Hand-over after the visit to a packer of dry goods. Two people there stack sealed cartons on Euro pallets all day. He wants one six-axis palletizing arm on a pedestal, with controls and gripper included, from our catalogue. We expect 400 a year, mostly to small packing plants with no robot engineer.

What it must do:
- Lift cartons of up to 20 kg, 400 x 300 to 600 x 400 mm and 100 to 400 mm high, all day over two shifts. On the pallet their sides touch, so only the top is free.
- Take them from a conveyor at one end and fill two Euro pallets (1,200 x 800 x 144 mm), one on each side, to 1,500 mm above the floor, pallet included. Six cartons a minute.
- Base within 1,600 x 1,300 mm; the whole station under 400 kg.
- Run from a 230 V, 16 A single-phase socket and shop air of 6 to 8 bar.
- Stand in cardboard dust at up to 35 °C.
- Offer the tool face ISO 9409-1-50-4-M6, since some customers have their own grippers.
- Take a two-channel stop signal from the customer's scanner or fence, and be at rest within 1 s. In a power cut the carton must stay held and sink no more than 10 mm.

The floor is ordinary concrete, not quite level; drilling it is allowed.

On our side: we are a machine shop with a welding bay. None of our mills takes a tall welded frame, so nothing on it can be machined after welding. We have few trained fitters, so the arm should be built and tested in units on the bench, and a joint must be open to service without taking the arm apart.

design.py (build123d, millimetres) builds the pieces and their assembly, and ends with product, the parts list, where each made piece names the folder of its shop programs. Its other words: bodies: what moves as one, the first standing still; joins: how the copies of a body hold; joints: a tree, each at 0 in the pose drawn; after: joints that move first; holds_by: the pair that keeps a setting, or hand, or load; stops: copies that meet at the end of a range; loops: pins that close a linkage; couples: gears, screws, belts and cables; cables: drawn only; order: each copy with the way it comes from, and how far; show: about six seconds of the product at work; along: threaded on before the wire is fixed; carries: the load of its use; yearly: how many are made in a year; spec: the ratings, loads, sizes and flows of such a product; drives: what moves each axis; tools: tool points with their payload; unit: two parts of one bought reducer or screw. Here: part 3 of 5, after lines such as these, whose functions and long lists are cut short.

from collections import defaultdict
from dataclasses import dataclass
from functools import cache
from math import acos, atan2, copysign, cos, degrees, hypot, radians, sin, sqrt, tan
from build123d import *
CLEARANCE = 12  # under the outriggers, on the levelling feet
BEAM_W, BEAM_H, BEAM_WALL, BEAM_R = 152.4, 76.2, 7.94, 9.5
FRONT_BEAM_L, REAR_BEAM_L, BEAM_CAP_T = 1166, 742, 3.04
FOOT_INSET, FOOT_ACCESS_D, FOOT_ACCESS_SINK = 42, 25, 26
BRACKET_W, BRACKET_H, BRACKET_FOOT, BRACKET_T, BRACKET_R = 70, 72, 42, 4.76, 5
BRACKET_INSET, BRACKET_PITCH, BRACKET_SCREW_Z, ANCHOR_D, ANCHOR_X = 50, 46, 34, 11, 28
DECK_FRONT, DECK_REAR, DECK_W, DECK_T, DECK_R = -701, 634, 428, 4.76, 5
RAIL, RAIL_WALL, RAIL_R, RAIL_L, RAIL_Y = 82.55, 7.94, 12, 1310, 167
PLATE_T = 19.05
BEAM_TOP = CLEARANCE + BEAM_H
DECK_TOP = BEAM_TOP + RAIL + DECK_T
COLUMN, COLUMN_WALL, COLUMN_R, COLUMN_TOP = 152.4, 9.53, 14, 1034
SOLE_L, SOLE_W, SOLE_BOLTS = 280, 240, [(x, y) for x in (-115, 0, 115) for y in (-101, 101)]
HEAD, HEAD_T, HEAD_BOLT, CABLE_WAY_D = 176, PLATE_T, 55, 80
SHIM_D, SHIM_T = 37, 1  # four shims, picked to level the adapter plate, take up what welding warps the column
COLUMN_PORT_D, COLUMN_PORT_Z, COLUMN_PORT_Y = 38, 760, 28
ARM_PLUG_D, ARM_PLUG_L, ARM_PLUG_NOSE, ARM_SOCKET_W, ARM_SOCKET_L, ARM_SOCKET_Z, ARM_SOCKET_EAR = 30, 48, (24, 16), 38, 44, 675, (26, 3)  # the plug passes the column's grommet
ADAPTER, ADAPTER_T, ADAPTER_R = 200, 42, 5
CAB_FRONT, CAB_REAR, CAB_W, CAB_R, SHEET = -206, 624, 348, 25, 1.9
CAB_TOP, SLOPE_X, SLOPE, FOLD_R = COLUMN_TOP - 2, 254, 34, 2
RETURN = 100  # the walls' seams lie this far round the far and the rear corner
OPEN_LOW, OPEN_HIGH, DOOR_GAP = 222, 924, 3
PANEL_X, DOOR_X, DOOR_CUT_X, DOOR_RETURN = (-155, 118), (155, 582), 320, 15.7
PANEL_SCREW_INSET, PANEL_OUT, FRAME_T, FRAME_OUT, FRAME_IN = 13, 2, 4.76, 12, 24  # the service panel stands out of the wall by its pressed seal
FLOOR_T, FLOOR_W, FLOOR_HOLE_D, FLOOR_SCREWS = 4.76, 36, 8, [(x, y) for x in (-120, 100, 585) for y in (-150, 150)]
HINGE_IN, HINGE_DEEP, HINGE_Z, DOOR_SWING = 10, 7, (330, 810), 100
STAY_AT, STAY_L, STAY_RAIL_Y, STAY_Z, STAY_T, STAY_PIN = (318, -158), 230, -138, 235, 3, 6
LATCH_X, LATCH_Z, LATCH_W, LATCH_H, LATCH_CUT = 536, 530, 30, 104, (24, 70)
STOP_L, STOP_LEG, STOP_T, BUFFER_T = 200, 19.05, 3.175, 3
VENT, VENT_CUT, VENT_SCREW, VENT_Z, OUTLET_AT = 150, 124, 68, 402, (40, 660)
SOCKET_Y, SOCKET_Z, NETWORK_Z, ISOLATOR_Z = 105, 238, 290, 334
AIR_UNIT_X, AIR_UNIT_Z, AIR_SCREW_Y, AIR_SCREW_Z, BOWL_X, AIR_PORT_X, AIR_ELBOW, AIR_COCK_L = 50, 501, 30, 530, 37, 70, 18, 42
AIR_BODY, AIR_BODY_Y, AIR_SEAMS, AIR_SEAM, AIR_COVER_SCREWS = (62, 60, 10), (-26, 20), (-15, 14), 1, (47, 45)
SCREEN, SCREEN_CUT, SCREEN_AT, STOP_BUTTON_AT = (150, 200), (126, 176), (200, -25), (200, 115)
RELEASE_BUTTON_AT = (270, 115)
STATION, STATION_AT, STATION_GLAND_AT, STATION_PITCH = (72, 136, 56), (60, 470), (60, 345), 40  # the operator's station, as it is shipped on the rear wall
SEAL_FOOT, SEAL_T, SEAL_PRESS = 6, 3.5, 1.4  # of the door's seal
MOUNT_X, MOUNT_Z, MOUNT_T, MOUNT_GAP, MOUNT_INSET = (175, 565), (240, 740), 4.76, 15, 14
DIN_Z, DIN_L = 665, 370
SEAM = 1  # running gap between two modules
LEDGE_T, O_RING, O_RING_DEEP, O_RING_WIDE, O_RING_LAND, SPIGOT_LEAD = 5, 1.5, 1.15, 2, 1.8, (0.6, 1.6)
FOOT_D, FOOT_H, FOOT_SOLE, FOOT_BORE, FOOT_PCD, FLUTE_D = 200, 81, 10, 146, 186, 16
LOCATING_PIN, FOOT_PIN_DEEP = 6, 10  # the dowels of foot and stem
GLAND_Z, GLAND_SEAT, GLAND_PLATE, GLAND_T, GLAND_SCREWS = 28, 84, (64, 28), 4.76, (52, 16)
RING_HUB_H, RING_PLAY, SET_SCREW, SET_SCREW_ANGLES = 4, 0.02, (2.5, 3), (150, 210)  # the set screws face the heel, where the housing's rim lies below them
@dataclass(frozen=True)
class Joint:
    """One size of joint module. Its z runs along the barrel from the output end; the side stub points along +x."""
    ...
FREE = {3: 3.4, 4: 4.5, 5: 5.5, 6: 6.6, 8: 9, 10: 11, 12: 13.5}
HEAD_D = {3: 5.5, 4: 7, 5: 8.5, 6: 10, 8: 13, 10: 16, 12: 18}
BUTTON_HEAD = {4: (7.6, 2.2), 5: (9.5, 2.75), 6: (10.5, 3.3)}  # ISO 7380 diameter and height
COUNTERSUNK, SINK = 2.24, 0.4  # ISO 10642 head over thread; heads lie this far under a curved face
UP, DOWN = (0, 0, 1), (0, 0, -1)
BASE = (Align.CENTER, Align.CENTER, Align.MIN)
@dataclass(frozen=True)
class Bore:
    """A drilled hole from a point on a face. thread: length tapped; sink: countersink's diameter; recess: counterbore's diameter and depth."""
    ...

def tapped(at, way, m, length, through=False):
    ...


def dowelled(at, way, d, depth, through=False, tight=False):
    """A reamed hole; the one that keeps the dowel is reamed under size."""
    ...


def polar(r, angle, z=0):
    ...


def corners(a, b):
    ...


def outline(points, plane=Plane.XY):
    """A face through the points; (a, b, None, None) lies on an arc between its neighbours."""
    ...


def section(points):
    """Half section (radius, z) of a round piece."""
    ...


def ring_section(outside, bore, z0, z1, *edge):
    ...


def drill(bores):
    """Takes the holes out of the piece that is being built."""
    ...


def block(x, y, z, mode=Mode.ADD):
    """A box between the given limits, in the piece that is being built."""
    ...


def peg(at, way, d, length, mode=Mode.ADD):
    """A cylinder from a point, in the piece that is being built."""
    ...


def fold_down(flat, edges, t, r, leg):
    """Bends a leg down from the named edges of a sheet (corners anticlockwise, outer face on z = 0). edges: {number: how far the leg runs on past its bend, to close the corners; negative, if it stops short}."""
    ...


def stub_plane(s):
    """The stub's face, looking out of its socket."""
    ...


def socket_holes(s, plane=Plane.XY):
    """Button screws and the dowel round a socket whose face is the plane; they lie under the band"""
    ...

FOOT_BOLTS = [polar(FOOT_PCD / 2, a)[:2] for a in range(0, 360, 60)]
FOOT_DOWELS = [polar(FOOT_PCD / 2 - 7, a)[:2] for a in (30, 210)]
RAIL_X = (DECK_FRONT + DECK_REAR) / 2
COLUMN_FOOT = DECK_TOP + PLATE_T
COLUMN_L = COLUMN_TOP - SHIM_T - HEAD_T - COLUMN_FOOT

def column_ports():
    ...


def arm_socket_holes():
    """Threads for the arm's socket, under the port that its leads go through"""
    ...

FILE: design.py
def adapter_holes():
    top = ADAPTER_T
    return ([Bore((x, y, top), DOWN, FREE[12], top, recess=(20, 14)) for x, y in corners(2 * HEAD_BOLT, 2 * HEAD_BOLT)]
            + [tapped((x, y, top), DOWN, 8, 18) for x, y in FOOT_BOLTS] + [dowelled((x, y, top), DOWN, LOCATING_PIN, 9, tight=True) for x, y in FOOT_DOWELS])


def make_adapter_plate():
    with BuildPart() as plate:
        with BuildSketch():
            RectangleRounded(ADAPTER, ADAPTER, ADAPTER_R)
            Circle(CABLE_WAY_D / 2, mode=Mode.SUBTRACT)
        extrude(amount=ADAPTER_T)
        drill(adapter_holes())
    return plate.part


# ================================================================ cabinet
SIDE = CAB_W / 2
WALL_TOP = CAB_TOP - SHEET
FRONT_FACE = Plane((CAB_FRONT, 0, 0), x_dir=(0, -1, 0), z_dir=(-1, 0, 0))
NEAR_FACE = Plane((0, -SIDE, 0), x_dir=(1, 0, 0), z_dir=(0, -1, 0))
REAR_FACE = Plane((CAB_REAR, 0, 0), x_dir=(0, 1, 0), z_dir=(1, 0, 0))
SLOPE_WAY = Vector(cos(radians(SLOPE)), 0, -sin(radians(SLOPE)))
FOLD_BACK = FOLD_R * tan(radians(SLOPE / 2))
UNDER_SLOPE = Plane((SLOPE_X, 0, WALL_TOP), x_dir=SLOPE_WAY, z_dir=(-SLOPE_WAY.Z, 0, SLOPE_WAY.X))
# Round cut-outs of the front face: place (across, up) and diameter
FRONT_PORTS = {"mains": ((-SOCKET_Y, SOCKET_Z), 30), "signals": ((SOCKET_Y, SOCKET_Z), 30), "network": ((SOCKET_Y, NETWORK_Z), 16), "isolator": ((SOCKET_Y, ISOLATOR_Z), 22), "air": ((AIR_PORT_X + AIR_ELBOW, AIR_UNIT_Z), 16)}


def wall_height(x):
    return WALL_TOP - max(0, x - SLOPE_X) * tan(radians(SLOPE))


def inset(points, by):
    """A convex outline (anticlockwise) with each edge moved in by its own distance."""
    lines = []
    for k, a in enumerate(points):
        b = points[(k + 1) % len(points)]
        length = hypot(b[0] - a[0], b[1] - a[1])
        n = ((a[1] - b[1]) / length, (b[0] - a[0]) / length)
        lines.append((*n, n[0] * a[0] + n[1] * a[1] + by[k]))
    return [((p[2] * q[1] - q[2] * p[1]) / (p[0] * q[1] - q[0] * p[1]), (p[0] * q[2] - q[0] * p[2]) / (p[0] * q[1] - q[0] * p[1])) for p, q in zip(lines[-1:] + lines, lines)]


PANEL_OPENING = [(PANEL_X[0], OPEN_LOW), (PANEL_X[1], OPEN_LOW), (PANEL_X[1], OPEN_HIGH), (PANEL_X[0], OPEN_HIGH)]
DOOR_OPENING = [(DOOR_X[0], OPEN_LOW), (DOOR_X[1], OPEN_LOW), (DOOR_X[1], OPEN_HIGH - (DOOR_X[1] - DOOR_CUT_X) * tan(radians(SLOPE))), (DOOR_CUT_X, OPEN_HIGH), (DOOR_X[0], OPEN_HIGH)]
PANEL_CORNERS = inset(PANEL_OPENING, [PANEL_SCREW_INSET] * 4)
# Close enough together that the seal doesn't bow the panel
PANEL_SCREWS = [(a[0] + (b[0] - a[0]) * i / n, a[1] + (b[1] - a[1]) * i / n) for a, b, n in zip(PANEL_CORNERS, PANEL_CORNERS[1:] + PANEL_CORNERS[:1], (2, 3, 2, 3)) for i in range(n)]


def vent_cutouts(at):
    with BuildSketch() as cut:
        with Locations(at):
            RectangleRounded(VENT_CUT, VENT_CUT, 3)
            with GridLocations(2 * VENT_SCREW, 2 * VENT_SCREW, 2, 2):
                Circle(FREE[4] / 2)
    return cut.sketch


def front_cutouts():
    with BuildSketch() as cut:
        for at, d in FRONT_PORTS.values():
            with Locations(at):
                Circle(d / 2 + 0.25)
        with Locations((-AIR_SCREW_Y, AIR_SCREW_Z), (AIR_SCREW_Y, AIR_SCREW_Z)):
            Circle(FREE[6] / 2)
        add(vent_cutouts((0, VENT_Z)))
    return cut.sketch


def station_threads():
    return [Bore((x, y, 0), UP, 4, 8, thread=7.9, through=False) for x, y in corners(STATION[0] - 18, STATION[1] - 18)]


def rear_cutouts():
    with BuildSketch() as cut:
        add(vent_cutouts(OUTLET_AT))
        with Locations(STATION_GLAND_AT):
            Circle(FITTINGS["Station gland"][0] / 2 + 0.25)
        with Locations(STATION_AT):
            with Locations(*[b.at for b in station_threads()]):
                Circle(FREE[4] / 2)
    return cut.sketch


def side_cutouts():
    with BuildSketch() as cut:
        Polygon(*PANEL_OPENING, align=None)
        Polygon(*DOOR_OPENING, align=None)
        fillet(cut.vertices(), 3)
    return cut.sketch


def cabinet_plan(by):
    with BuildSketch() as plan:
        with Locations(((CAB_FRONT + CAB_REAR) / 2, 0)):
            RectangleRounded(CAB_REAR - CAB_FRONT - 2 * by, CAB_W - 2 * by, max(CAB_R - by, 8))
    return plan.sketch


@cache
def cabinet_walls():
    """All four walls under the sloping top, before they are parted into two sheets."""
    tangent, centre = CAB_REAR - CAB_R, Vector(SLOPE_X - FOLD_BACK, WALL_TOP - FOLD_R)
    fold = [(centre.X, WALL_TOP), (*polar(FOLD_R, 90 - SLOPE / 2)[:2], None, None), (SLOPE_X + FOLD_BACK * SLOPE_WAY.X, WALL_TOP + FOLD_BACK * SLOPE_WAY.Z)]
    fold[1] = (centre.X + fold[1][0], centre.Y + fold[1][1], None, None)
    with BuildPart() as walls:
        extrude(Plane.XY.offset(DECK_TOP) * (cabinet_plan(0) - cabinet_plan(SHEET)), WALL_TOP - DECK_TOP, UP)
        extrude(outline([*fold, (tangent, wall_height(tangent)), (tangent, CAB_TOP), (centre.X, CAB_TOP)], Plane.XZ), CAB_W, both=True, mode=Mode.SUBTRACT)
        block((tangent, CAB_REAR + 1), (CAB_R - SIDE, SIDE - CAB_R), (wall_height(CAB_REAR), CAB_TOP), Mode.SUBTRACT)
        for side in (-1, 1):  # round the rear corners the edge stays square to the sheet
            spot = lambda r, a, z: (tangent + r * sin(radians(a)), side * (SIDE - CAB_R + r * cos(radians(a))), z)
            cuts = [Wire.make_polygon([spot(r, a, z) for r, z in ((20, low), (30, low), (30, CAB_TOP), (20, CAB_TOP))]) for a in range(0, 91, 10) for low in [wall_height(tangent + CAB_R * sin(radians(a)))]]
            add(Solid.make_loft(cuts), mode=Mode.SUBTRACT)
    return walls.part


def make_front_shell():
    """Front and near side, with a return round each end."""
    with BuildPart() as shell:
        add(cabinet_walls())
        block((CAB_FRONT + RETURN, CAB_REAR + 1), (RETURN - SIDE, SIDE + 1), (0, CAB_TOP), Mode.SUBTRACT)
        extrude(FRONT_FACE * front_cutouts(), 3, both=True, mode=Mode.SUBTRACT)
        extrude(NEAR_FACE * side_cutouts(), 3, both=True, mode=Mode.SUBTRACT)
    return shell.part


def make_back_shell():
    """Far side and rear"""
    with BuildPart() as shell:
        add(cabinet_walls())
        block((CAB_FRONT + RETURN, CAB_REAR + 1), (RETURN - SIDE, SIDE + 1), (0, CAB_TOP), Mode.INTERSECT)
        extrude(REAR_FACE * rear_cutouts(), 3, both=True, mode=Mode.SUBTRACT)
    return shell.part


SCREEN_SCREWS = corners(SCREEN[0] - 12, SCREEN[1] - 12)


def top_level_part():
    with BuildSketch() as plan:
        add(cabinet_plan(0))
        split(bisect_by=Plane.YZ.offset(SLOPE_X - FOLD_BACK), keep=Keep.BOTTOM)
        RectangleRounded(HEAD + 6, HEAD + 6, 10, mode=Mode.SUBTRACT)
    return plan.sketch


def top_sloping_part():
    """x runs down the slope; the corners follow the walls beneath."""
    spot = lambda a, side: ((CAB_REAR - CAB_R + CAB_R * sin(radians(a)) - SLOPE_X) / SLOPE_WAY.X, side * (SIDE - CAB_R + CAB_R * cos(radians(a))))
    corner = lambda side: [(*spot(a, side), None, None) if k % 2 else spot(a, side) for k, a in enumerate((0, 22.5, 45, 67.5, 90))]
    with BuildSketch() as plan:
        add(outline([(FOLD_BACK, -SIDE), *corner(-1), *corner(1)[::-1], (FOLD_BACK, SIDE)]))
        with Locations(SCREEN_AT):
            RectangleRounded(*SCREEN_CUT, 2, mode=Mode.SUBTRACT)
            with Locations(*SCREEN_SCREWS):
                Circle(FREE[4] / 2, mode=Mode.SUBTRACT)
        with Locations(STOP_BUTTON_AT, RELEASE_BUTTON_AT):
            Circle(11.25, mode=Mode.SUBTRACT)
    return plan.sketch


def make_cabinet_top():
    x = SLOPE_X - FOLD_BACK
    with BuildPart() as top:
        extrude(Plane.XY.offset(WALL_TOP) * top_level_part(), SHEET, UP)
        revolve(outline([(-SIDE, WALL_TOP), (SIDE, WALL_TOP), (SIDE, CAB_TOP), (-SIDE, CAB_TOP)], Plane.YZ.offset(x)), Axis((x, 0, WALL_TOP - FOLD_R), (0, 1, 0)), SLOPE)
        extrude(UNDER_SLOPE * top_sloping_part(), SHEET, UNDER_SLOPE.z_dir)
    return top.part


def make_floor_frame():
    """Screwed to the deck's rails from inside the cabinet"""
    with BuildPart() as frame:
        extrude(cabinet_plan(SHEET + 0.2) - cabinet_plan(SHEET + FLOOR_W), FLOOR_T, UP)
        with Locations(*FLOOR_SCREWS):
            Hole(FLOOR_HOLE_D / 2)
    return frame.part


def panel_frame_holes():
    return [tapped((x, y, FRAME_T), DOWN, 4, FRAME_T, True) for x, y in PANEL_SCREWS]


def make_panel_frame():
    """Welded behind the service opening"""
    with BuildPart() as frame:
        with BuildSketch() as plan:
            Polygon(*inset(PANEL_OPENING, [-FRAME_OUT] * 4), align=None)
            Polygon(*inset(PANEL_OPENING, [FRAME_IN] * 4), align=None, mode=Mode.SUBTRACT)
            fillet(plan.vertices(), 5)
        extrude(amount=FRAME_T)
        drill(panel_frame_holes())
    return frame.part


def make_service_panel():
    with BuildPart() as panel:
        with BuildSketch() as plan:
            Polygon(*inset(PANEL_OPENING, [DOOR_GAP] * 4), align=None)
            fillet(plan.vertices(), 2)
            with Locations(*PANEL_SCREWS):
                Circle(2.5, mode=Mode.SUBTRACT)
        extrude(amount=SHEET)
    return panel.part


DOOR_FOLDS = {0: 0, 1: 0, 2: -3, 3: 0}
LATCH_SCREW = 44


def door_flat():
    return inset(DOOR_OPENING, [DOOR_GAP + (FOLD_R + SHEET) * (k in DOOR_FOLDS) for k in range(5)])


def door_cutouts():
    with BuildSketch() as cut:
        with Locations((LATCH_X, LATCH_Z)):
            RectangleRounded(LATCH_CUT[0] + 0.5, LATCH_CUT[1] + 0.5, 1)
            with Locations((0, -LATCH_SCREW), (0, LATCH_SCREW)):
                Circle(FREE[4] / 2)
    return cut.sketch


def make_door():
    """z = 0 is its outer face."""
    with BuildPart() as door:
        extrude(outline(door_flat()), SHEET, DOWN)
        fold_down(door_flat(), DOOR_FOLDS, SHEET, FOLD_R, DOOR_RETURN)
        extrude(door_cutouts(), SHEET, DOWN, mode=Mode.SUBTRACT)
    return door.part


def make_door_stop():
    """Angle behind the door's edge: the door shuts on its buffer, and the latch catches behind it"""
    with BuildPart() as stop:
        extrude(outline([(0, 0), (STOP_LEG, 0), (STOP_LEG, STOP_T), (STOP_T, STOP_T), (STOP_T, STOP_LEG), (0, STOP_LEG)]), STOP_L / 2, both=True)
    return stop.part


# Boxes on the mounting plate: middle (x, z), then width, height and depth
BOXES = {"Power supply": ((335, 360), (278, 178, 64)), "Brake chopper": ((526, 440), (44, 150, 60)), "Controller": ((305, 535), (210, 120, 55)),
         "Mains filter": ((495, 565), (90, 50, 40)), "Vacuum valve": ((520, 305), (56, 28, 36))}  # the valve lies low, under the brake chopper
# On the rail: middle (x), width, height, depth
RAIL_UNITS = {"Breaker": ((235,), 36, 82, 68), "Control supply": ((295,), 63, 100, 90), "Safety relay": ((349.5,), 45, 99, 90), "Contactor": ((395, 445), 45, 77, 86), "Terminal block": ((505,), 50, 58, 44),
              "Arm breaker": ((542,), 18, 82, 68), "Line terminals": ((201,), 30, 62, 50)}
VALVE_PORTS = (-18, 4, 18)
EAR, MOUNT_MID = 6, (MOUNT_X[0] + MOUNT_X[1]) / 2
MOUNT_SCREWS = [(x, z) for x in (MOUNT_X[0] + MOUNT_INSET, MOUNT_X[1] - MOUNT_INSET) for z in (MOUNT_Z[0] + MOUNT_INSET, MOUNT_Z[1] - MOUNT_INSET)]
DIN_SCREWS = [(MOUNT_MID + side * (DIN_L / 2 - 50), DIN_Z) for side in (-1, 1)]


def box_ears(w, h):
    return corners(w + 2 * EAR, h - 24) if w > 150 else [(0, side * (h / 2 + EAR)) for side in (-1, 1)] if h > w else [(side * (w / 2 + EAR), 0) for side in (-1, 1)]


BOX_SCREWS = [(x + a, z + b) for (x, z), (w, h, _) in BOXES.values() for a, b in box_ears(w, h)]
EARTH_STUD, EARTH_STUD_L = (MOUNT_X[0] + 35, MOUNT_Z[1] - MOUNT_INSET), 11


def mounting_plate_holes():
    return [tapped((x, z, MOUNT_T), DOWN, 4, MOUNT_T, True) for x, z in BOX_SCREWS + DIN_SCREWS] + [tapped((*EARTH_STUD, MOUNT_T), DOWN, 5, MOUNT_T, True)]


def make_mounting_plate():
    with BuildPart() as plate:
        with BuildSketch():
            with Locations((MOUNT_MID, (MOUNT_Z[0] + MOUNT_Z[1]) / 2)):
                RectangleRounded(MOUNT_X[1] - MOUNT_X[0], MOUNT_Z[1] - MOUNT_Z[0], 5)
            with Locations(*MOUNT_SCREWS):
                Circle(3.5, mode=Mode.SUBTRACT)
        extrude(amount=MOUNT_T)
        drill(mounting_plate_holes())
    return plate.part


# ---------------------------------------------------------------- bought for the cabinet
def make_box(name):
    w, h, d = BOXES[name][1]
    with BuildPart() as unit:
        Box(w, h, d, align=BASE)
        chamfer(unit.edges().group_by(Axis.Z)[-1], 1.5)
        with Locations(*box_ears(w, h)):
            Box(2 * EAR + 1, 2 * EAR + 1, 2, align=BASE)
            Hole(FREE[4] / 2)
        if w > 150:  # cooling slots
            with Locations((0, 0, d)):
                with GridLocations(12, 1, int(w / 14), 1):
                    Box(5, h * 0.6, 4, mode=Mode.SUBTRACT)
        if "valve" in name:  # the passage from its inlet to its two outlets, as it stands open
            for x in VALVE_PORTS:
                peg((x, -h / 2, d / 2), (0, 1, 0), 4, h / 2 + 2, Mode.SUBTRACT)
            peg((VALVE_PORTS[0] - 2.5, 0, d / 2), (1, 0, 0), 5, VALVE_PORTS[-1] - VALVE_PORTS[0] + 5, Mode.SUBTRACT)
    return unit.part


def make_din_rail():
    """IEC 60715 top-hat rail, 35 x 7.5."""
    half = [(13.5, 0), (13.5, 6.5), (17.5, 6.5), (17.5, 7.5), (12.5, 7.5), (12.5, 1)]
    with BuildPart() as rail:
        extrude(outline(half + [(-y, z) for y, z in half[::-1]], Plane.YZ), DIN_L / 2, both=True)
        with Locations(*[(x - MOUNT_MID, 0) for x, _ in DIN_SCREWS]):
            Hole(FREE[4] / 2)
    return rail.part


def make_rail_unit(name):
    _, w, h, d = RAIL_UNITS[name]
    with BuildPart() as unit:
        block((-w / 2, w / 2), (-h / 2, h / 2), (4, d * 0.7))
        block((-w / 2, w / 2), (-22, 22), (d * 0.7, d))
        block((-w, w), (-16.9, 16.9), (0, 7.5), Mode.SUBTRACT)
        for side in (-1, 1):  # two sprung hooks, each with a lead-in and a barb under the rail's lip
            for cut in ([(16, 4), (17.7, 4), (16.9, 5.8), (16.9, 6.5), (17.5, 6.5), (17.5, 24), (16, 24)], [(19, 0), (21, 0), (21, 24), (19, 24)]):
                extrude(outline([(side * y, z) for y, z in cut], Plane.YZ), w, both=True, mode=Mode.SUBTRACT)
    return unit.part


def make_earth_stud(welded=False):
    """With its serrated washer, ring lugs and nut."""
    with BuildPart() as stud:
        revolve(section([*([(0, 0)] if welded else [(0, -5), (2.5, -5, 0.4), (2.5, 0)]), (5.5, 0), (5.5, 3.2), (2.5, 3.2), (2.5, EARTH_STUD_L, 0.4), (0, EARTH_STUD_L)]), Axis.Z)
        with BuildSketch(Plane.XY.offset(3.2)):
            RegularPolygon(4, 6, major_radius=False)
        extrude(amount=4.7)
    return stud.part


def make_grommet():
    r = COLUMN_PORT_D / 2
    with BuildPart() as grommet:
        revolve(section([(r - 2.5, 2, 0.8), (r + 3, 2, 0.8), (r + 3, 0), (r + 0.1, 0), (r + 0.1, -COLUMN_WALL), (r + 1, -COLUMN_WALL), (r - 0.5, -COLUMN_WALL - 2.5), (r - 2.5, -COLUMN_WALL - 2.5, 0.8)]), Axis.Z)
    return grommet.part


def make_arm_socket():
    """Its mouth is z = 0 and looks up; its ears lie on the column, toward -x."""
    w, (d, deep), (ear, t) = ARM_SOCKET_W / 2, ARM_PLUG_NOSE, ARM_SOCKET_EAR
    with BuildPart() as socket:
        block((-w, w), (-w, w), (-ARM_SOCKET_L, 0))
        chamfer(socket.edges().filter_by(Axis.Z).group_by(Axis.X)[-1], 5)
        block((-w, t - w), (-ear - EAR, ear + EAR), (-ARM_SOCKET_L / 2 - EAR, EAR - ARM_SOCKET_L / 2))
        drill([Bore((t - w, side * ear, -ARM_SOCKET_L / 2), (-1, 0, 0), FREE[4], t) for side in (-1, 1)])
        revolve(section([(0, 0), (d / 2 + 1, 0), (d / 2 + 0.1, -1), (d / 2 + 0.1, -deep), (0, -deep)]), Axis.Z, mode=Mode.SUBTRACT)
        block((0, d / 2 + 2), (-1.6, 1.6), (-deep, 0), Mode.SUBTRACT)  # keyway
    return socket.part


def make_arm_plug():
    r, (d, deep) = ARM_PLUG_D / 2, ARM_PLUG_NOSE
    with BuildPart() as plug:
        revolve(section([(0, 0.5 - deep), (d / 2, 0.5 - deep, 1), (d / 2, 0), (r, 0, 1), (r, deep, 1), (r - 2, deep), (r - 3, ARM_PLUG_L, 2), (0, ARM_PLUG_L)]), Axis.Z)
        block((0, d / 2 + 1.8), (-1.5, 1.5), (2 - deep, 0))  # key
    return plug.part


def make_station():
    with BuildPart() as station:
        with BuildSketch():
            RectangleRounded(*STATION[:2], 6)
        extrude(amount=STATION[2])
        chamfer(station.edges().group_by(Axis.Z)[-1], 2)
        peg((0, -STATION[1] / 2, STATION[2] / 2), (0, -1, 0), 19, STATION_GLAND_L)
        drill(station_threads())
    return station.part


# From the top down: (diameter, length) steps before the station's lid
STATION_BUTTONS = {"Station stop": [(30, 9), (20, 7), (40, 11)], "Reset button": [(30, 9), (22, 2)], "Start button": [(30, 9), (22, 2)]}
STATION_GLAND_L = 18


def make_station_button(name):
    with BuildPart() as button:
        z = 0
        for d, length in STATION_BUTTONS[name]:
            peg((0, 0, z), UP, d, length)
            z += length
        chamfer(button.edges().group_by(Axis.Z)[-1], 1)
    return button.part


def make_weld_standoff():
    with BuildPart() as standoff:
        revolve(outline([(3, 0), (10, 0), (10, 1.5), (7, 1.5), (7, MOUNT_GAP), (3, MOUNT_GAP)], Plane.XZ), Axis.Z)
    return standoff.part


def vent_threads():
    return [Bore((x, y, 0), UP, 4, 7, thread=6.9, through=False) for x, y in corners(2 * VENT_SCREW, 2 * VENT_SCREW)]


def make_vent(fan):
    """Louvred filter; the inlet carries a fan behind it."""
    with BuildPart() as vent:
        with BuildSketch():
            RectangleRounded(VENT, VENT, 5)
        extrude(amount=10)
        chamfer(vent.edges().group_by(Axis.Z)[-1], 2.5)
        block((-61, 61), (-61, 61), (-52 if fan else -14, 0))
        peg((0, 0, 2), DOWN, 114, 60, Mode.SUBTRACT)
        with Locations((0, 0, 6)):
            with GridLocations(1, 11, 1, 11):
                Box(120, 4.5, 14, rotation=(35, 0, 0), mode=Mode.SUBTRACT)
        if fan:
            peg((0, 0, -52), UP, 42, 34)
            block((-60, 60), (-3, 3), (-52, -48))
            with Locations((0, 0, -32)):
                with PolarLocations(37, 7):
                    Box(36, 20, 1.5, rotation=(35, 0, 0))
        drill(vent_threads())
    return vent.part


PORT_THREAD_L, PORT_PITCH = 14, 1.5  # panel fittings have the fine pitch of EN 60423


def panel_fitting(m, outside, inside, bore=0):
    """A round fitting for a hole in sheet: thread behind z = 0, and (diameter, length) steps before it."""
    points, z = [(bore / 2, -inside), (m / 2 - 1.5, -inside, 0.5), (m / 2 - 1.5, -PORT_THREAD_L), (m / 2, -PORT_THREAD_L), (m / 2, 0)], 0
    for d, length in outside:
        points += [(d / 2, z), (d / 2, z + length, min(1.2, length / 4))]
        z += length
    with BuildPart() as fitting:
        revolve(section([*points, (bore / 2, z)]), Axis.Z)
    return fitting.part


# Thread, steps outside, depth behind the sheet, bore
FITTINGS = {"Mains inlet": (30, [(39, 3), (34, 8), (14, 3)], 32), "Signal socket": (30, [(39, 3), (34, 8), (14, 3)], 32), "Network port": (16, [(22, 4)], 26),
            "Isolator": (22, [(28, 6), (22, 6), (24, 16)], 55), "Air bulkhead": (16, [(22, 4), (16, 8)], 22, 6), "Stop button": (22, [(30, 9), (20, 7), (40, 11)], 50),
            "Release button": (22, [(30, 12), (14, 10)], 45), "Station gland": (16, [(22, 4), (19, 14)], 16, 6)}


def make_fitting(name):
    return panel_fitting(*FITTINGS[name])


SWITCH_BLOCKS = {"Isolator": (44, 44), "Stop button": (40, 30)}  # the contacts, which clip on from behind


def make_switch_block(name):
    m, _, inside = FITTINGS[name]
    with BuildPart() as contacts:
        with BuildSketch(Plane.XY.offset(-inside)):
            RectangleRounded(*SWITCH_BLOCKS[name], 2)
            Circle(m / 2 - 1.5, mode=Mode.SUBTRACT)
        extrude(amount=inside - PORT_THREAD_L)
    return contacts.part


def make_lock_nut(m):
    with BuildPart() as nut:
        with BuildSketch():
            RegularPolygon(m / 2 + 3, 6, major_radius=False)
            Circle(m / 2, mode=Mode.SUBTRACT)
        extrude(amount=5)
    return nut.part


def screen_threads():
    return [Bore((x, y, 0), UP, 4, 5, thread=4.9, through=False) for x, y in SCREEN_SCREWS]


def make_touch_panel():
    with BuildPart() as panel:
        with BuildSketch():
            RectangleRounded(*SCREEN, 6)
        extrude(amount=7)
        block((-45, 45), (-78, 78), (6, 7), Mode.SUBTRACT)
        block((1 - SCREEN_CUT[0] / 2, SCREEN_CUT[0] / 2 - 1), (1 - SCREEN_CUT[1] / 2, SCREEN_CUT[1] / 2 - 1), (-32, 0))
        drill(screen_threads())
    return panel.part


def make_air_unit():
    """x runs along the front face, y up from its ports, z out from the wall."""
    up, z, (w, deep, r), (low, high) = (0, 1, 0), AIR_UNIT_X, AIR_BODY, AIR_BODY_Y
    middles = [(-BOWL_X, z), (BOWL_X, z)]
    with BuildPart() as unit:
        with BuildSketch(Plane.XZ.offset(-low)):
            with Locations(*middles):
                RectangleRounded(*AIR_BODY)
        extrude(amount=low - high)
        with BuildSketch(*[Plane.XZ.offset(-y) for y in AIR_SEAMS]):  # the seams of the covers and of the bowls' collars
            with Locations(*middles):
                RectangleRounded(*AIR_BODY)
                RectangleRounded(w - 2 * AIR_SEAM, deep - 2 * AIR_SEAM, r - AIR_SEAM, mode=Mode.SUBTRACT)
        extrude(amount=-AIR_SEAM, mode=Mode.SUBTRACT)
        with BuildSketch(Plane.XZ.offset(-high)):  # the heads of the covers' screws
            with Locations(*middles):
                with Locations(*corners(*AIR_COVER_SCREWS)):
                    Circle(HEAD_D[4] / 2)
                    RegularPolygon(1.5, 6, major_radius=False, mode=Mode.SUBTRACT)
        extrude(amount=-2)
        block((-8, 8), (-22, 22), (3, z + 26))
        block((-AIR_SCREW_Y - 9, AIR_SCREW_Y + 9), (AIR_SCREW_Z - AIR_UNIT_Z - 10, AIR_SCREW_Z - AIR_UNIT_Z + 10), (0, 3))
        peg((-AIR_PORT_X, 0, z), (1, 0, 0), 26, 2 * AIR_PORT_X)
        peg((-BOWL_X, high, z), up, 52, 8)
        peg((-BOWL_X, high + 8, z), up, 42, 9)
        peg((BOWL_X, high, z), up, 50, 2)
        peg((BOWL_X + 8, high, z - 8), up, 15, 26)
        peg((BOWL_X - 12, high, z + 14), up, 12, 8)
        peg((-BOWL_X, 0, z + 30), UP, 12, 6)
        peg((-AIR_PORT_X, 0, z), (1, 0, 0), 8, 2 * AIR_PORT_X, Mode.SUBTRACT)
        with Locations(*[(side * AIR_SCREW_Y, AIR_SCREW_Z - AIR_UNIT_Z, 3) for side in (-1, 1)]):
            Hole(FREE[6] / 2, 3)
    return unit.part


def make_regulator_knob():
    with BuildPart() as knob:
        revolve(section([(0, 0), (20, 0), (20, 8), (18, 52, 2), (0, 52)]), Axis.Z)
        with Locations((0, 0, 10)):
            with PolarLocations(20.5, 10):
                Cylinder(3, 50, align=BASE, mode=Mode.SUBTRACT)
    return knob.part


def make_bowl_guard():
    """Four sight slots on the diagonals, and the catch of its bayonet in front."""
    with BuildPart() as guard:
        revolve(section([(28, 0), (28, -14), (25, -16), (25, -76), (22, -85, None, None), (13, -89), (0, -89), (0, -86), (12, -86), (22, -76), (22, 0)]), Axis.Z)
        for angle in (-45, 45):
            with BuildSketch(Plane.XZ.rotated((0, 0, angle))):
                with Locations((0, -47)):
                    SlotOverall(56, 11, rotation=90)
            extrude(amount=30, both=True, mode=Mode.SUBTRACT)
        block((-6, 6), (-31, -23), (-28, -3))
        block((-6, 6), (-33, -31), (-28, -24))
    return guard.part


def make_bowl():
    with BuildPart() as bowl:
        revolve(section([(22, 0), (22, -76), (12, -86), (0, -86), (0, -83), (11, -83), (19, -75), (19, 0)]), Axis.Z)
    return bowl.part


def make_gauge_case():
    with BuildPart() as gauge:
        revolve(section([(0, 0), (22, 0, 3), (22, 22), (20, 22), (20, 19), (0, 19)]), Axis.Z)
    return gauge.part


def make_gauge_dial():
    with BuildPart() as dial:
        Cylinder(20, 2, align=BASE)
        with Locations((0, 0, 2)):
            with PolarLocations(16, 11, -45, 270, endpoint=True):
                Box(4, 0.8, 0.8, mode=Mode.SUBTRACT)
            Box(1.4, 15, 0.8, align=(Align.CENTER, Align.MIN, Align.MIN))
    return dial.part


def make_air_cock():
    """Sleeve valve at the air unit's inlet: it shuts the air off and vents the station."""
    with BuildPart() as cock:
        revolve(section([(4, 0), (10, 0), (10, 8), (13, 8, 1), (13, AIR_COCK_L - 8, 1), (10, AIR_COCK_L - 8), (10, AIR_COCK_L), (4, AIR_COCK_L)]), Axis.Z)
    return cock.part


def make_air_elbow():
    """Push-in elbow on the air unit's port; its tube leaves along +x."""
    with BuildPart() as elbow:
        peg((0, 0, 0), UP, 21, 6)
        peg((0, 0, 6), UP, 17, AIR_ELBOW + 3)
        peg((0, 0, AIR_ELBOW), (1, 0, 0), 16, 24)
        peg((0, 0, 0), UP, 7, AIR_ELBOW, Mode.SUBTRACT)
        peg((-3, 0, AIR_ELBOW), (1, 0, 0), 6, 27, Mode.SUBTRACT)
    return elbow.part


def make_hinge_hook():
    """Concealed hinge, fixed leaf: z is the pin, +y points into the cabinet. Its hooks pass behind the door's edge."""
    wall = SHEET - HINGE_DEEP
    with BuildPart() as leaf:
        block((-30, -14.5), (wall, wall + 3), (-24, 24))
        hook = [polar(17.5, 45)[:2], (0, 17.5, None, None), (-17.5, 0), (-17.5, wall + 1), (-14.5, wall + 1), (-14.5, 0), (0, 14.5, None, None), polar(14.5, 58)[:2], (-1, 1), (1, -1)]
        for z in (-24, 10.2):
            extrude(outline(hook, Plane.XY.offset(z)), 13.8, UP)
            peg((0, 0, z), UP, 8, 13.8)
        peg((0, 0, -24), UP, 4, 48)
    return leaf.part


def make_hinge_leaf():
    wall = SHEET - HINGE_DEEP
    with BuildPart() as leaf:
        block((-3, 22), (wall, wall + 3), (-10, 10))
        peg((0, 0, -10), UP, 8, 20)
        Hole(2.05)
    return leaf.part


HINGE_AT = (DOOR_X[0] + DOOR_GAP + HINGE_IN, HINGE_DEEP - SIDE)


def stay_pin_x(swing):
    """Where the stay's pin stands in its rail when the door is open by so many degrees."""
    x, y, _ = Vector(HINGE_AT) + (Vector(STAY_AT) - Vector(HINGE_AT)).rotate(Axis.Z, -swing)
    return x + sqrt(STAY_L ** 2 - (y - STAY_RAIL_Y) ** 2)

def make_stay_rail():
    """The end of its slot stops the door before the hinges are strained."""
    start, end = stay_pin_x(DOOR_SWING) + 0.1, stay_pin_x(0) + 2
    with BuildPart() as rail:
        block((start - 30, end + 22), (STAY_RAIL_Y - 10, STAY_RAIL_Y + 10), (STAY_Z - STAY_T, STAY_Z))
        for x in ((start - 30, start - 7), (end + 7, end + 22)):
            block(x, (STAY_RAIL_Y - 10, STAY_RAIL_Y + 2), (DECK_TOP + FLOOR_T, STAY_Z - STAY_T))
        with BuildSketch(Plane.XY.offset(STAY_Z)):
            with Locations(((start + end) / 2, STAY_RAIL_Y)):
                SlotCenterToCenter(end - start, STAY_PIN + 0.2)
        extrude(amount=-STAY_T, mode=Mode.SUBTRACT)
    return rail.part


def make_stay_arm():
    pin = (stay_pin_x(0), STAY_RAIL_Y)
    with BuildPart() as arm:
        with BuildSketch(Plane.XY.offset(STAY_Z + 0.2)):
            SlotCenterPoint((Vector(STAY_AT) + Vector(pin)) / 2, pin, 16)
            with Locations(STAY_AT):
                Circle(STAY_PIN / 2 + 0.05, mode=Mode.SUBTRACT)
        extrude(amount=STAY_T)
        peg((*pin, STAY_Z + 0.2), DOWN, STAY_PIN, STAY_T + 0.4)
        peg((*pin, STAY_Z - STAY_T - 0.2), DOWN, 10, 1.5)
    return arm.part


def make_stay_bracket():
    x, y = STAY_AT
    with BuildPart() as bracket:
        block((x - 20, x + 20), (SHEET - SIDE, y + 7), (STAY_Z - STAY_T, STAY_Z))
        peg((x, y, STAY_Z), UP, STAY_PIN, STAY_T + 0.4)
        peg((x, y, STAY_Z + STAY_T + 0.4), UP, 10, 1.5)
    return bracket.part


def make_door_buffer():
    """Foam on the door stop; the door's edge presses it in by a third, which takes up what bending and welding stray."""
    with BuildPart() as strip:
        block((STOP_T + 0.5, STOP_LEG - 3), (STOP_T, STOP_T + BUFFER_T), (-STOP_L / 2, STOP_L / 2))
    return strip.part


def make_door_seal():
    """Stuck behind the edge of the door's opening; its lip closes the gap and presses on the door. z = 0 is the wall's inner face."""
    with BuildPart() as seal:
        with BuildSketch():
            Polygon(*inset(DOOR_OPENING, [-SEAL_FOOT] * 5), align=None)
            Polygon(*inset(DOOR_OPENING, [DOOR_GAP + SEAL_PRESS] * 5), align=None, mode=Mode.SUBTRACT)
            with Locations((DOOR_X[1] + 1.5 + SEAL_FOOT, LATCH_Z)):  # trimmed at the door stop
                Rectangle(2 * SEAL_FOOT, STOP_L + 1, mode=Mode.SUBTRACT)
            with Locations(*[(DOOR_X[0] - 1 - SEAL_FOOT, z) for z in HINGE_Z]):  # and at the hinges
                Rectangle(2 * SEAL_FOOT, 50, mode=Mode.SUBTRACT)
        extrude(amount=-SEAL_T)
    return seal.part


def make_panel_seal():
    """Foam on the service panel's frame, inside the screws; the panel presses it in by a third."""
    with BuildPart() as seal:
        with BuildSketch():
            Polygon(*inset(PANEL_OPENING, [PANEL_SCREW_INSET + 3] * 4), align=None)
            Polygon(*inset(PANEL_OPENING, [FRAME_IN] * 4), align=None, mode=Mode.SUBTRACT)
        extrude(amount=BUFFER_T)
    return seal.part


def make_shim():
    with BuildPart() as shim:
        revolve(ring_section(SHIM_D, 13, 0, SHIM_T), Axis.Z)
    return shim.part


def make_top_seal():
    """Foam round the opening for the column; the adapter plate presses it in by a third."""
    with BuildPart() as seal:
        with BuildSketch():
            RectangleRounded(ADAPTER - 2, ADAPTER - 2, ADAPTER_R)
            RectangleRounded(HEAD + 8, HEAD + 8, 10, mode=Mode.SUBTRACT)
        extrude(amount=BUFFER_T)
    return seal.part


CAM_DEEP, CAM_Y = SHEET + STOP_LEG, -18


def latch_threads():
    return [Bore((0, y, 0), UP, 4, 4.6, thread=4.5, through=False) for y in (-LATCH_SCREW, LATCH_SCREW)]


def make_latch_body():
    with BuildPart() as latch:
        with BuildSketch():
            RectangleRounded(LATCH_W, LATCH_H, 4)
        extrude(amount=6.5)
        with BuildSketch(Plane.XY.offset(6.5)):
            RectangleRounded(19, 76, 3)
            RectangleRounded(17, 74, 2, mode=Mode.SUBTRACT)
        extrude(amount=-2, mode=Mode.SUBTRACT)
        block((-LATCH_CUT[0] / 2, LATCH_CUT[0] / 2), (-LATCH_CUT[1] / 2, LATCH_CUT[1] / 2), (0.3 - CAM_DEEP, 0))
        peg((0, CAM_Y, -CAM_DEEP), UP, 8.1, 15, Mode.SUBTRACT)
        drill(latch_threads())
    return latch.part


def make_latch_cam():
    with BuildPart() as cam:
        with BuildSketch(Plane.XY.offset(-CAM_DEEP)):
            with Locations((18, CAM_Y)):
                SlotCenterToCenter(36, 16)
        extrude(amount=-3)
        chamfer(cam.edges().group_by(Axis.Z)[-1], 1.2, 2.5)  # the ramp that draws the door in
        peg((0, CAM_Y, -CAM_DEEP), UP, 8, 14)
    return cam.part


# ---------------------------------------------------------------- standard parts
WASHER_T = 1.6


def key_socket(m, top, depth):
    with BuildSketch(Plane.XY.offset(top)) as hexagon:
        RegularPolygon(m / 2, 6, major_radius=False)
    extrude(hexagon.sketch, -depth, mode=Mode.SUBTRACT)


@cache
def make_standard(name):
    """A standard screw, nut, washer or pin by its designation."""
    kind, size = name.split()[:2]
    m, length = ([float(v) for v in size.lstrip("M").split("x")] + [0])[:2]
    tip = [(0, -length), (m / 2, -length, min(0.1 * m, 0.6))]
    with BuildPart() as part:
        if kind == "ISO4762":
            revolve(section([*tip, (m / 2, 0), (HEAD_D[m] / 2, 0), (HEAD_D[m] / 2, m, 0.08 * m), (0, m)]), Axis.Z)
            key_socket({3: 2.5, 4: 3, 5: 4, 6: 5, 8: 6, 10: 8, 12: 10}[m], m, 0.55 * m)
        elif kind == "ISO10642":
            revolve(section([*tip, (m / 2, -0.62 * m), (COUNTERSUNK * m / 2, 0), (0, 0)]), Axis.Z)
            key_socket({4: 2.5, 5: 3, 6: 4}[m], 0, 0.44 * m)
        elif kind == "ISO7380":
            d, height = BUTTON_HEAD[m]
            revolve(section([*tip, (m / 2, 0), (d / 2, 0), (d / 2, 0.08 * m), (0.4 * d, 0.36 * m, None, None), (0.39 * m, height), (0, height)]), Axis.Z)
            key_socket({4: 2.5, 5: 3, 6: 4}[m], height, 0.33 * m)
        elif kind == "ISO4026":
            revolve(section([*tip, (m / 2, 0), (0, 0)]), Axis.Z)
            key_socket({2.5: 1.3}[m], 0, 0.47 * m)
        elif kind == "ISO2338":
            revolve(section([(0, 0), (m / 2, 0, 0.1 * m), (m / 2, length, 0.1 * m), (0, length)]), Axis.Z)
        elif kind == "ISO4032":
            with BuildSketch():
                RegularPolygon(5, 6, major_radius=False)
                Circle(m / 2, mode=Mode.SUBTRACT)
            extrude(amount=5.2)
        else:
            revolve(ring_section(2 * m, m + 0.4, 0, WASHER_T), Axis.Z)
    return part.part


# ================================================================ where everything stands
# Both faces of each motor case's flange, and those of reducer and housing that clamp it, are degreased and stay dry: they carry the joint's torque. Sealant goes only round the bearing plate, inside them.
# Each output flange goes on its reducer degreased and dry too, with screws of class 12.9.
# Other screws are of class 10.9 or better, and all go in with thread locker. Sealant and locker are not drawn, nor are the four M10 floor anchors
places, bodies, joins, cables = defaultdict(list), defaultdict(list, frame=[]), [], []
STANDARD = {}


def place(piece, body, at):
    """Sets a copy of a piece on a body and gives its name."""
    places[piece].append(Location(at) if isinstance(at, Plane) else at)
    bodies[body].append(f"{piece}-{len(places[piece])}")
    return bodies[body][-1]


def standard(name, body, at):
    """Sets a copy of a standard part, named for its kind and size."""
    kind, size = name.split()
    piece = {"ISO4762": "Cap screw", "ISO10642": "Countersunk screw", "ISO7380": "Button screw", "ISO4026": "Set screw", "ISO2338": "Dowel", "ISO4032": "Nut", "ISO7089": "Washer"}[kind] + " " + size
    STANDARD[piece] = name
    return place(piece, body, at)


def spot(frame, point):
    return (frame * Pos(*point)).position


def heading(frame, way):
    return spot(frame, way) - frame.position


def numbers(vector, digits=3):
    return [round(v, digits) + 0.0 for v in vector]


def facing(point, way):
    return Location(Plane(tuple(point), z_dir=tuple(way)))


def put(copies, frame, way, travel, within=False):
    """A step of assembly: the copies come from that way of the frame. within: they first come up through the cabinet's open floor."""
    move = {"path": [numbers(heading(frame, way) * travel, 6), [0, 0, -CAB_TOP]]} if within else {"from": numbers(heading(frame, way), 6), "travel": travel}
    return {"put": [copies] if isinstance(copies, str) else list(copies), **move}


def group(name, steps, frame, way, travel, within=False):
    return [{"group": name, "steps": steps}, put("@" + name, frame, way, travel, within)]


def screws(name, body, frame, seats, way, travel=60, within=False):
    """Screws on the given seats, their heads toward way; gives their step."""
    return put([standard(name, body, frame * facing(p, way)) for p in seats], frame, way, travel, within)


def lead(d, colour, points):
    """A wire or tube through corners (body, point), each bent to a radius of a little over three diameters, or to the one that follows its point."""
    through = []
    row = lambda body, point, way: through.append([body, numbers(point, 2), numbers(way, 4)]) if not through or (Vector(through[-1][1]) - point).length > 0.6 else None
    ways = [(b[1] - a[1]).normalized() for a, b in zip(points, points[1:])]
    row(*points[0], ways[0])
    for (body, corner, *wide), a, b in zip(points[1:], ways, ways[1:]):
        turn, radius = acos(max(-1, min(1, a.dot(b)))), wide[0] if wide else 3.15 * d
        if turn < 0.02:
            row(body, corner, a)
            continue
        row(body, corner - a * radius * tan(turn / 2), a)
        if turn > 0.6:
            row(body, corner + (b - a).normalized() * radius * (1 / cos(turn / 2) - 1), (a + b).normalized())
        row(body, corner + b * radius * tan(turn / 2), b)
    row(*points[-1], ways[-1])
    cables.append({"d": d, "finish": f"{colour} rubber", "through": through})


WORLD, X, Y = Location(), (1, 0, 0), (0, 1, 0)
BACK_X, BACK_Y = (-1, 0, 0), (0, -1, 0)

# ---------------------------------------------------------------- base and column
deck = place("Deck", "frame", Pos(0, 0, DECK_TOP))
rails = [place("Deck rail", "frame", Pos(RAIL_X, side * RAIL_Y, BEAM_TOP + RAIL / 2) * Rot(90 - 90 * side, 0, 0)) for side in (1, -1)]
seat = place("Seat plate", "frame", Pos(0, 0, DECK_TOP - DECK_T - PLATE_T))
joins += [[piece, deck, "weld"] for piece in (*rails, seat)] + [[seat, rail, "weld"] for rail in rails]
base_steps, floor_steps, feet, brackets = [{"put": [deck]}, put(seat, WORLD, DOWN, 120), put(rails, WORLD, DOWN, 120)], [], [], []
for piece, length, at in (("Front outrigger", FRONT_BEAM_L, Pos(DECK_FRONT + BEAM_W / 2, 0, CLEARANCE + BEAM_H / 2)), ("Rear outrigger", REAR_BEAM_L, Pos(DECK_REAR - BEAM_W / 2, 0, CLEARANCE + BEAM_H / 2) * Rot(0, 0, 180))):
    beam = place(piece, "frame", at)
    steps = [{"put": [beam]}]
    joins += [[beam, piece, "weld"] for piece in (deck, *rails)]
    for end in (-1, 1):
        under = at * Pos(0, end * (length / 2 - FOOT_INSET), -BEAM_H / 2)
        bush, plate = place("Foot bush", "frame", under), place("Outrigger cap", "frame", at * Pos(0, end * length / 2) * Rot(-90 * end, 0, 0))
        joins += [[bush, beam, "weld"], [plate, beam, "weld"]]
        steps += [put(bush, WORLD, DOWN, 40), put(plate, at, (0, end, 0), 20)]
        feet.append(place("Levelling foot", "frame", under * Pos(0, 0, -CLEARANCE)))
        floor = at * Pos(-BEAM_W / 2, end * (length / 2 - BRACKET_INSET), -BEAM_H / 2 - CLEARANCE)
        brackets.append(place("Floor bracket", "frame", floor))
        seats = [(-BRACKET_T, side * BRACKET_PITCH / 2, BRACKET_SCREW_Z) for side in (-1, 1)]
        floor_steps += [put(brackets[-1], floor, BACK_X, 60), put([standard("ISO7089 M8", "frame", floor * facing(p, BACK_X)) for p in seats], floor, BACK_X, 50),
                        screws("ISO4762 M8x16", "frame", floor * Pos(-WASHER_T, 0), seats, BACK_X)]
    base_steps += group(piece.lower(), steps, WORLD, DOWN, 100)
base_steps.append(put(feet, WORLD, DOWN, 70))

sole, column, head = place("Column sole", "frame", Pos(0, 0, DECK_TOP)), place("Column", "frame", Pos(0, 0, COLUMN_FOOT)), place("Column head", "frame", Pos(0, 0, COLUMN_FOOT + COLUMN_L))
STUDS = {"column": facing((COLUMN / 2, -45, 620), X), **{name: Location(NEAR_FACE) * facing((x, 560, out - SHEET), DOWN) for name, x, out in (("panel", 60, PANEL_OUT), ("shell", 143, 0), ("door", 215, 0))}}  # for earth
studs = {name: place("Earth weld stud", "door" if name == "door" else "frame", at) for name, at in STUDS.items()}
joins += [[column, sole, "weld"], [head, column, "weld"], [studs["column"], column, "weld"]]
order = [*group("base", base_steps, WORLD, UP, 200), *floor_steps, *group("column", [{"put": [sole]}, put(column, WORLD, UP, 40), put(head, WORLD, UP, 40), put(studs["column"], WORLD, X, 20)], WORLD, UP, 60),
         screws("ISO4762 M12x40", "frame", WORLD, [(x, y, COLUMN_FOOT) for x, y in SOLE_BOLTS], UP)]
grommets = [place("Grommet", "frame", Pos(0, 0, COLUMN_FOOT) * facing(b.at, X)) for b in column_ports()]
joins += [[grommet, column, "press"] for grommet in grommets]  # its lip also catches behind the wall
ARM_SOCKET = Pos((COLUMN + ARM_SOCKET_W) / 2, COLUMN_PORT_Y, ARM_SOCKET_Z)
# The plug belongs to the arm's leads and comes down the column with them; here it is fitted with its socket
order += [put(grommets, WORLD, X, 30), put(place("Arm socket", "frame", ARM_SOCKET), WORLD, X, 30),
          screws("ISO7380 M4x10", "frame", Pos(ARM_SOCKET_EAR[1], 0, COLUMN_FOOT), [b.at for b in arm_socket_holes()], X), put(place("Arm plug", "frame", ARM_SOCKET), WORLD, UP, 30)]

# ---------------------------------------------------------------- cabinet
FRONT, NEAR, REAR, SLOPE_FACE = Location(FRONT_FACE), Location(NEAR_FACE), Location(REAR_FACE), Location(UNDER_SLOPE.offset(SHEET))
shell, back, top = (place(piece, "frame", WORLD) for piece in ("Front shell", "Back shell", "Cabinet top"))
floor_frame, panel_frame = place("Floor frame", "frame", Pos(0, 0, DECK_TOP)), place("Panel frame", "frame", NEAR * Pos(0, 0, -SHEET - FRAME_T))
door_stop, buffer = (place(piece, "frame", Pos(DOOR_X[1] + 2 + STOP_T, SHEET + STOP_LEG - SIDE, LATCH_Z) * Rot(0, 0, 180)) for piece in ("Door stop", "Door buffer"))
MOUNT = NEAR * Pos(0, 0, SHEET + MOUNT_GAP + MOUNT_T - CAB_W)  # the mounting plate's face
standoffs = [place("Weld standoff", "frame", MOUNT * Pos(x, z, -MOUNT_T - MOUNT_GAP)) for x, z in MOUNT_SCREWS]
joins += [[back, shell, "weld"], [top, shell, "weld"], [top, back, "weld"], [floor_frame, shell, "weld"], [panel_frame, shell, "weld"], [door_stop, shell, "weld"], *[[stud, back, "weld"] for stud in standoffs]]

door, panel = place("Door", "door", NEAR), place("Service panel", "frame", NEAR * Pos(0, 0, PANEL_OUT - SHEET))
stay = [place("Stay rail", "frame", WORLD), place("Stay arm", "stay", WORLD), place("Stay bracket", "door", WORLD)]
joins += [[stay[0], floor_frame, "weld"], [stay[2], door, "weld"], [buffer, door_stop, "glue"], [studs["shell"], shell, "weld"], [studs["door"], door, "weld"], [studs["panel"], panel, "weld"]]
hooks = [place("Hinge hook", "frame", Pos(*HINGE_AT, z)) for z in HINGE_Z]
leaves = [place("Hinge leaf", "door", Pos(*HINGE_AT, z)) for z in HINGE_Z]
joins += [*[[hook, shell, "weld"] for hook in hooks], *[[leaf, door, "weld"] for leaf in leaves]]
LATCH = NEAR * Pos(LATCH_X, LATCH_Z)
latch, cam = place("Latch", "door", LATCH), place("Latch cam", "latch", LATCH)
door_seal = place("Door seal", "frame", NEAR * Pos(0, 0, -SHEET))
joins.append([door_seal, shell, "glue"])
cabinet_steps = [{"put": [shell]}, put(panel_frame, WORLD, Y, 30), put(door_stop, WORLD, Y, 30), put(door, WORLD, BACK_Y, 40),
                 *[put(pair, WORLD, Y, 40) for pair in zip(hooks, leaves)], put(floor_frame, WORLD, DOWN, 30),
                 put(stay, WORLD, Y, 60), put([studs["shell"], studs["door"]], WORLD, Y, 30),
                 *group("back", [{"put": [back]}, put(standoffs, WORLD, BACK_Y, 30)], WORLD, Y, 400), put(top, WORLD, UP, 300)]
# The cabinet is coated once it is welded. Seal and buffer are then stuck on with the door open, the seal's strip threaded behind the hinges; here the buffer slides in behind the shut door
fitted_steps = [{"put": [door_seal], "in_place": "threaded"}, {"put": [buffer], "path": [[0, 0, -STOP_L - 5], [0, 90, 0], [0, 0, -CAB_TOP]]}, put(latch, WORLD, BACK_Y, 40), screws("ISO7380 M4x6", "door", LATCH, [(0, y, -SHEET) for y in (-LATCH_SCREW, LATCH_SCREW)], DOWN, 60, within=True), put(cam, WORLD, Y, 60, within=True)]


def fit_in_sheet(piece, frame):
    """A round fitting from outside, and its lock nut from inside."""
    m = FITTINGS[piece][0]
    return [put(place(piece, "frame", frame), frame, UP, 70), put(place(f"Lock nut M{m}", "frame", frame * Pos(0, 0, -SHEET - 5)), frame, DOWN, 75, within=True)]


def screw_in_sheet(piece, frame, threads, length):
    """A flanged unit from outside, and its screws from inside."""
    return [put(place(piece, "frame", frame), frame, UP, 70), screws(f"ISO7380 M4x{length}", "frame", frame, [(*b.at[:2], -SHEET) for b in threads], DOWN, 75, within=True)]


PORTS = {piece: FRONT * Pos(*FRONT_PORTS[port][0]) for piece, port in (("Mains inlet", "mains"), ("Signal socket", "signals"), ("Network port", "network"), ("Isolator", "isolator"), ("Air bulkhead", "air"))}
PORTS.update({piece: SLOPE_FACE * Pos(*at) for piece, at in (("Stop button", STOP_BUTTON_AT), ("Release button", RELEASE_BUTTON_AT))})
PORTS["Station gland"] = REAR * Pos(*STATION_GLAND_AT)
FAN, SCREEN_FACE = FRONT * Pos(0, VENT_Z), SLOPE_FACE * Pos(*SCREEN_AT)
fitted_steps += [step for piece, at in PORTS.items() for step in fit_in_sheet(piece, at)]
fitted_steps += [put(place(f"{piece} contacts", "frame", PORTS[piece]), PORTS[piece], DOWN, 75, within=True) for piece in SWITCH_BLOCKS]
fitted_steps += [*screw_in_sheet("Filter fan", FAN, vent_threads(), 8), *screw_in_sheet("Outlet filter", REAR * Pos(*OUTLET_AT), vent_threads(), 8), *screw_in_sheet("Touch panel", SCREEN_FACE, screen_threads(), 6)]
STOWED = REAR * Pos(*STATION_AT)
fitted_steps += screw_in_sheet("Operator station", STOWED, station_threads(), 8)
fitted_steps.append(put([place(piece, "frame", STOWED * Pos(0, (1 - k) * STATION_PITCH, STATION[2])) for k, piece in enumerate(STATION_BUTTONS)], STOWED, UP, 30))

AIR = FRONT * Pos(0, AIR_UNIT_Z)
GAUGE = AIR * Pos(-BOWL_X, 0, AIR_UNIT_X + 36)
AIR_OUT, AIR_IN = AIR * Location(Plane((AIR_PORT_X, 0, AIR_UNIT_X), x_dir=DOWN, z_dir=X)), AIR * Location(Plane((-AIR_PORT_X - AIR_COCK_L, 0, AIR_UNIT_X), x_dir=Y, z_dir=BACK_X))
air_parts = [place("Air unit", "frame", AIR), place("Regulator knob", "frame", AIR * Pos(-BOWL_X, 37, AIR_UNIT_X) * Rot(-90, 0, 0)), place("Gauge", "frame", GAUGE), place("Gauge dial", "frame", GAUGE * Pos(0, 0, 19)),
             *[place(piece, "frame", AIR * Pos(x, -26, AIR_UNIT_X) * Rot(-90, 0, 0)) for piece in ("Bowl guard", "Bowl") for x in (-BOWL_X, BOWL_X)], *[place("Air elbow", "frame", at) for at in (AIR_OUT, AIR_IN)],
             place("Air cock", "frame", AIR_IN * Pos(0, 0, -AIR_COCK_L))]
air_seats = [(side * AIR_SCREW_Y, AIR_SCREW_Z) for side in (-1, 1)]
fitted_steps += [put(air_parts, FRONT, UP, 60), put([standard("ISO4032 M6", "frame", FRONT * Pos(x, z, 3)) for x, z in air_seats], WORLD, UP, 120), screws("ISO7380 M6x12", "frame", FRONT, [(x, z, -SHEET) for x, z in air_seats], DOWN, 75, within=True)]

# The electrics
plate, din_rail = place("Mounting plate", "frame", MOUNT * Pos(0, 0, -MOUNT_T)), place("DIN rail", "frame", MOUNT * Pos(MOUNT_MID, DIN_Z))
boxes = [place(piece, "frame", MOUNT * Pos(*at)) for piece, (at, _) in BOXES.items()]
clipped = [place(piece, "frame", MOUNT * Pos(x, DIN_Z)) for piece, (xs, *_) in RAIL_UNITS.items() for x in xs]
joins += [[unit, din_rail, "snap"] for unit in clipped]
electrics_steps = [{"put": [plate]}, put([*boxes, din_rail], MOUNT, UP, 30), screws("ISO7380 M4x6", "frame", MOUNT, [(x, z, 2) for x, z in BOX_SCREWS] + [(x, z, 1) for x, z in DIN_SCREWS], UP, 100),
                   put(place("Earth stud", "frame", MOUNT * Pos(*EARTH_STUD)), MOUNT, UP, 100), put(clipped, MOUNT, UP, 100)]
fitted_steps += [*group("electrics", electrics_steps, MOUNT, UP, 45, within=True), screws("ISO4762 M6x12", "frame", MOUNT, [(x, z, 0) for x, z in MOUNT_SCREWS], UP, 120, within=True)]
order += group("cabinet", cabinet_steps + fitted_steps, WORLD, UP, 900)
for x, y in FLOOR_SCREWS:  # they come in by the service opening, past the column
    for name, z in (("ISO7089 M6", DECK_TOP + FLOOR_T), ("ISO4762 M6x20", DECK_TOP + FLOOR_T + WASHER_T)):
        order.append({"put": [standard(name, "frame", Pos(x, y, z))], "path": [[0, 0, 50], [0, -105 - y, 0], [-20 - x, 0, 0], [0, 0, 100], [0, -150, 0]]})
panel_seal = place("Panel seal", "frame", NEAR * Pos(0, 0, -SHEET))
joins.append([panel_seal, panel_frame, "glue"])
order += [put(panel_seal, WORLD, BACK_Y, 30), *group("service panel", [{"put": [panel]}, put(studs["panel"], WORLD, Y, 20)], WORLD, BACK_Y, 30),
          screws("ISO7380 M4x8", "frame", NEAR, [(x, z, PANEL_OUT) for x, z in PANEL_SCREWS], UP, 30)]

# ---------------------------------------------------------------- foot
FOOT = Pos(0, 0, COLUMN_TOP + ADAPTER_T)
GLAND = FOOT * Pos(0, -GLAND_SEAT, GLAND_Z) * Rot(90, 0, 0)
adapter = place("Adapter plate", "frame", Pos(0, 0, COLUMN_TOP))
foot_dowels = [standard("ISO2338 6x16", "frame", FOOT * Pos(x, y, -8)) for x, y in FOOT_DOWELS]
foot = place("Foot", "frame", FOOT)
shims = [place("Shim", "frame", Pos(x, y, COLUMN_TOP - SHIM_T)) for x, y in corners(2 * HEAD_BOLT, 2 * HEAD_BOLT)]
top_seal = place("Top seal", "frame", Pos(0, 0, CAB_TOP))
joins += [[top_seal, top, "glue"], *[[dowel, adapter, "press"] for dowel in foot_dowels]]
order += [put([*shims, top_seal], WORLD, UP, 20), put(adapter, WORLD, UP, 60), screws("ISO4762 M12x45", "frame", FOOT, [(x, y, -14) for x, y in corners(2 * HEAD_BOLT, 2 * HEAD_BOLT)], UP, 70), put(foot_dowels, WORLD, UP, 20), put(foot, WORLD, UP, 30),
          screws("ISO4762 M8x25", "frame", FOOT, [(x, y, FOOT_SOLE) for x, y in FOOT_BOLTS], UP, 100), put(place("Gland plate", "frame", GLAND), GLAND, UP, 30),
          screws("ISO7380 M4x10", "frame", GLAND, [(x, y, GLAND_T) for x, y in corners(*GLAND_SCREWS)], UP, 30), put(place("Conduit gland", "frame", GLAND * Pos(0, 0, GLAND_T)), GLAND, UP, 30)]


# ---------------------------------------------------------------- arm
def radial_screws(name, body, frame, bores):
    return [screws(name, body, frame, [Vector(b.at) + Vector(b.way) * (SINK if b.sink else 0)], -Vector(b.way), 40) for b in bores]


def set_screws(body, frame, threads):
    """Their points bear on the shaft."""
    m, length = SET_SCREW
    return [screws(f"ISO4026 M{m}x{length}", body, frame, [Vector(b.at) + Vector(b.way) * (length - RING_PLAY / 2)], b.way, 25) for b in threads]


def close_seam(s, body, socket, holder, spigot):
    """Dowel, screws and band of a socket, whose frame looks out of it; holder has the socket. The spigot is pushed home by hand, and the screws float to their threads."""
    _, m, length = s.seam_screws
    *holes, pin_hole = socket_holes(s)
    pin = place(f"{s.name.title()} pull dowel", body, socket * facing(Vector(pin_hole.at) + Vector(pin_hole.way) * SINK, pin_hole.way))
    band = place(f"{s.name.title()} band", body, socket * Pos(0, 0, -s.band))
    joins.extend([[pin, holder, "press"], [band, holder, "press"]])  # the band is stretched on
    return [put(pin, socket, X, 30), *radial_screws(f"ISO7380 M{m}x{length}", body, socket, holes), {"put": [band], "in_place": "opened"}]


def o_ring(s, body, socket):
    """It is folded into the socket, and opens into its groove."""
    return {"put": [place(f"{s.name.title()} O-ring", body, socket * Pos(0, 0, O_RING_LAND + O_RING_WIDE / 2 - s.socket))], "in_place": "opened"}


@dataclass
class Module:
    """A joint module as it stands: its housing on the body `case`, its output, turned as `output`, on the body `out`."""
    name: str
    s: Joint
    frame: Location
    output: Location
    case: str
    out: str
    cover: str = "cap"
    tool: bool = False

    stub = property(lambda m: m.frame * Location(stub_plane(m.s)))
    socket = property(lambda m: m.output * Pos(0, 0, -SEAM))  # of the piece that its output flange goes into
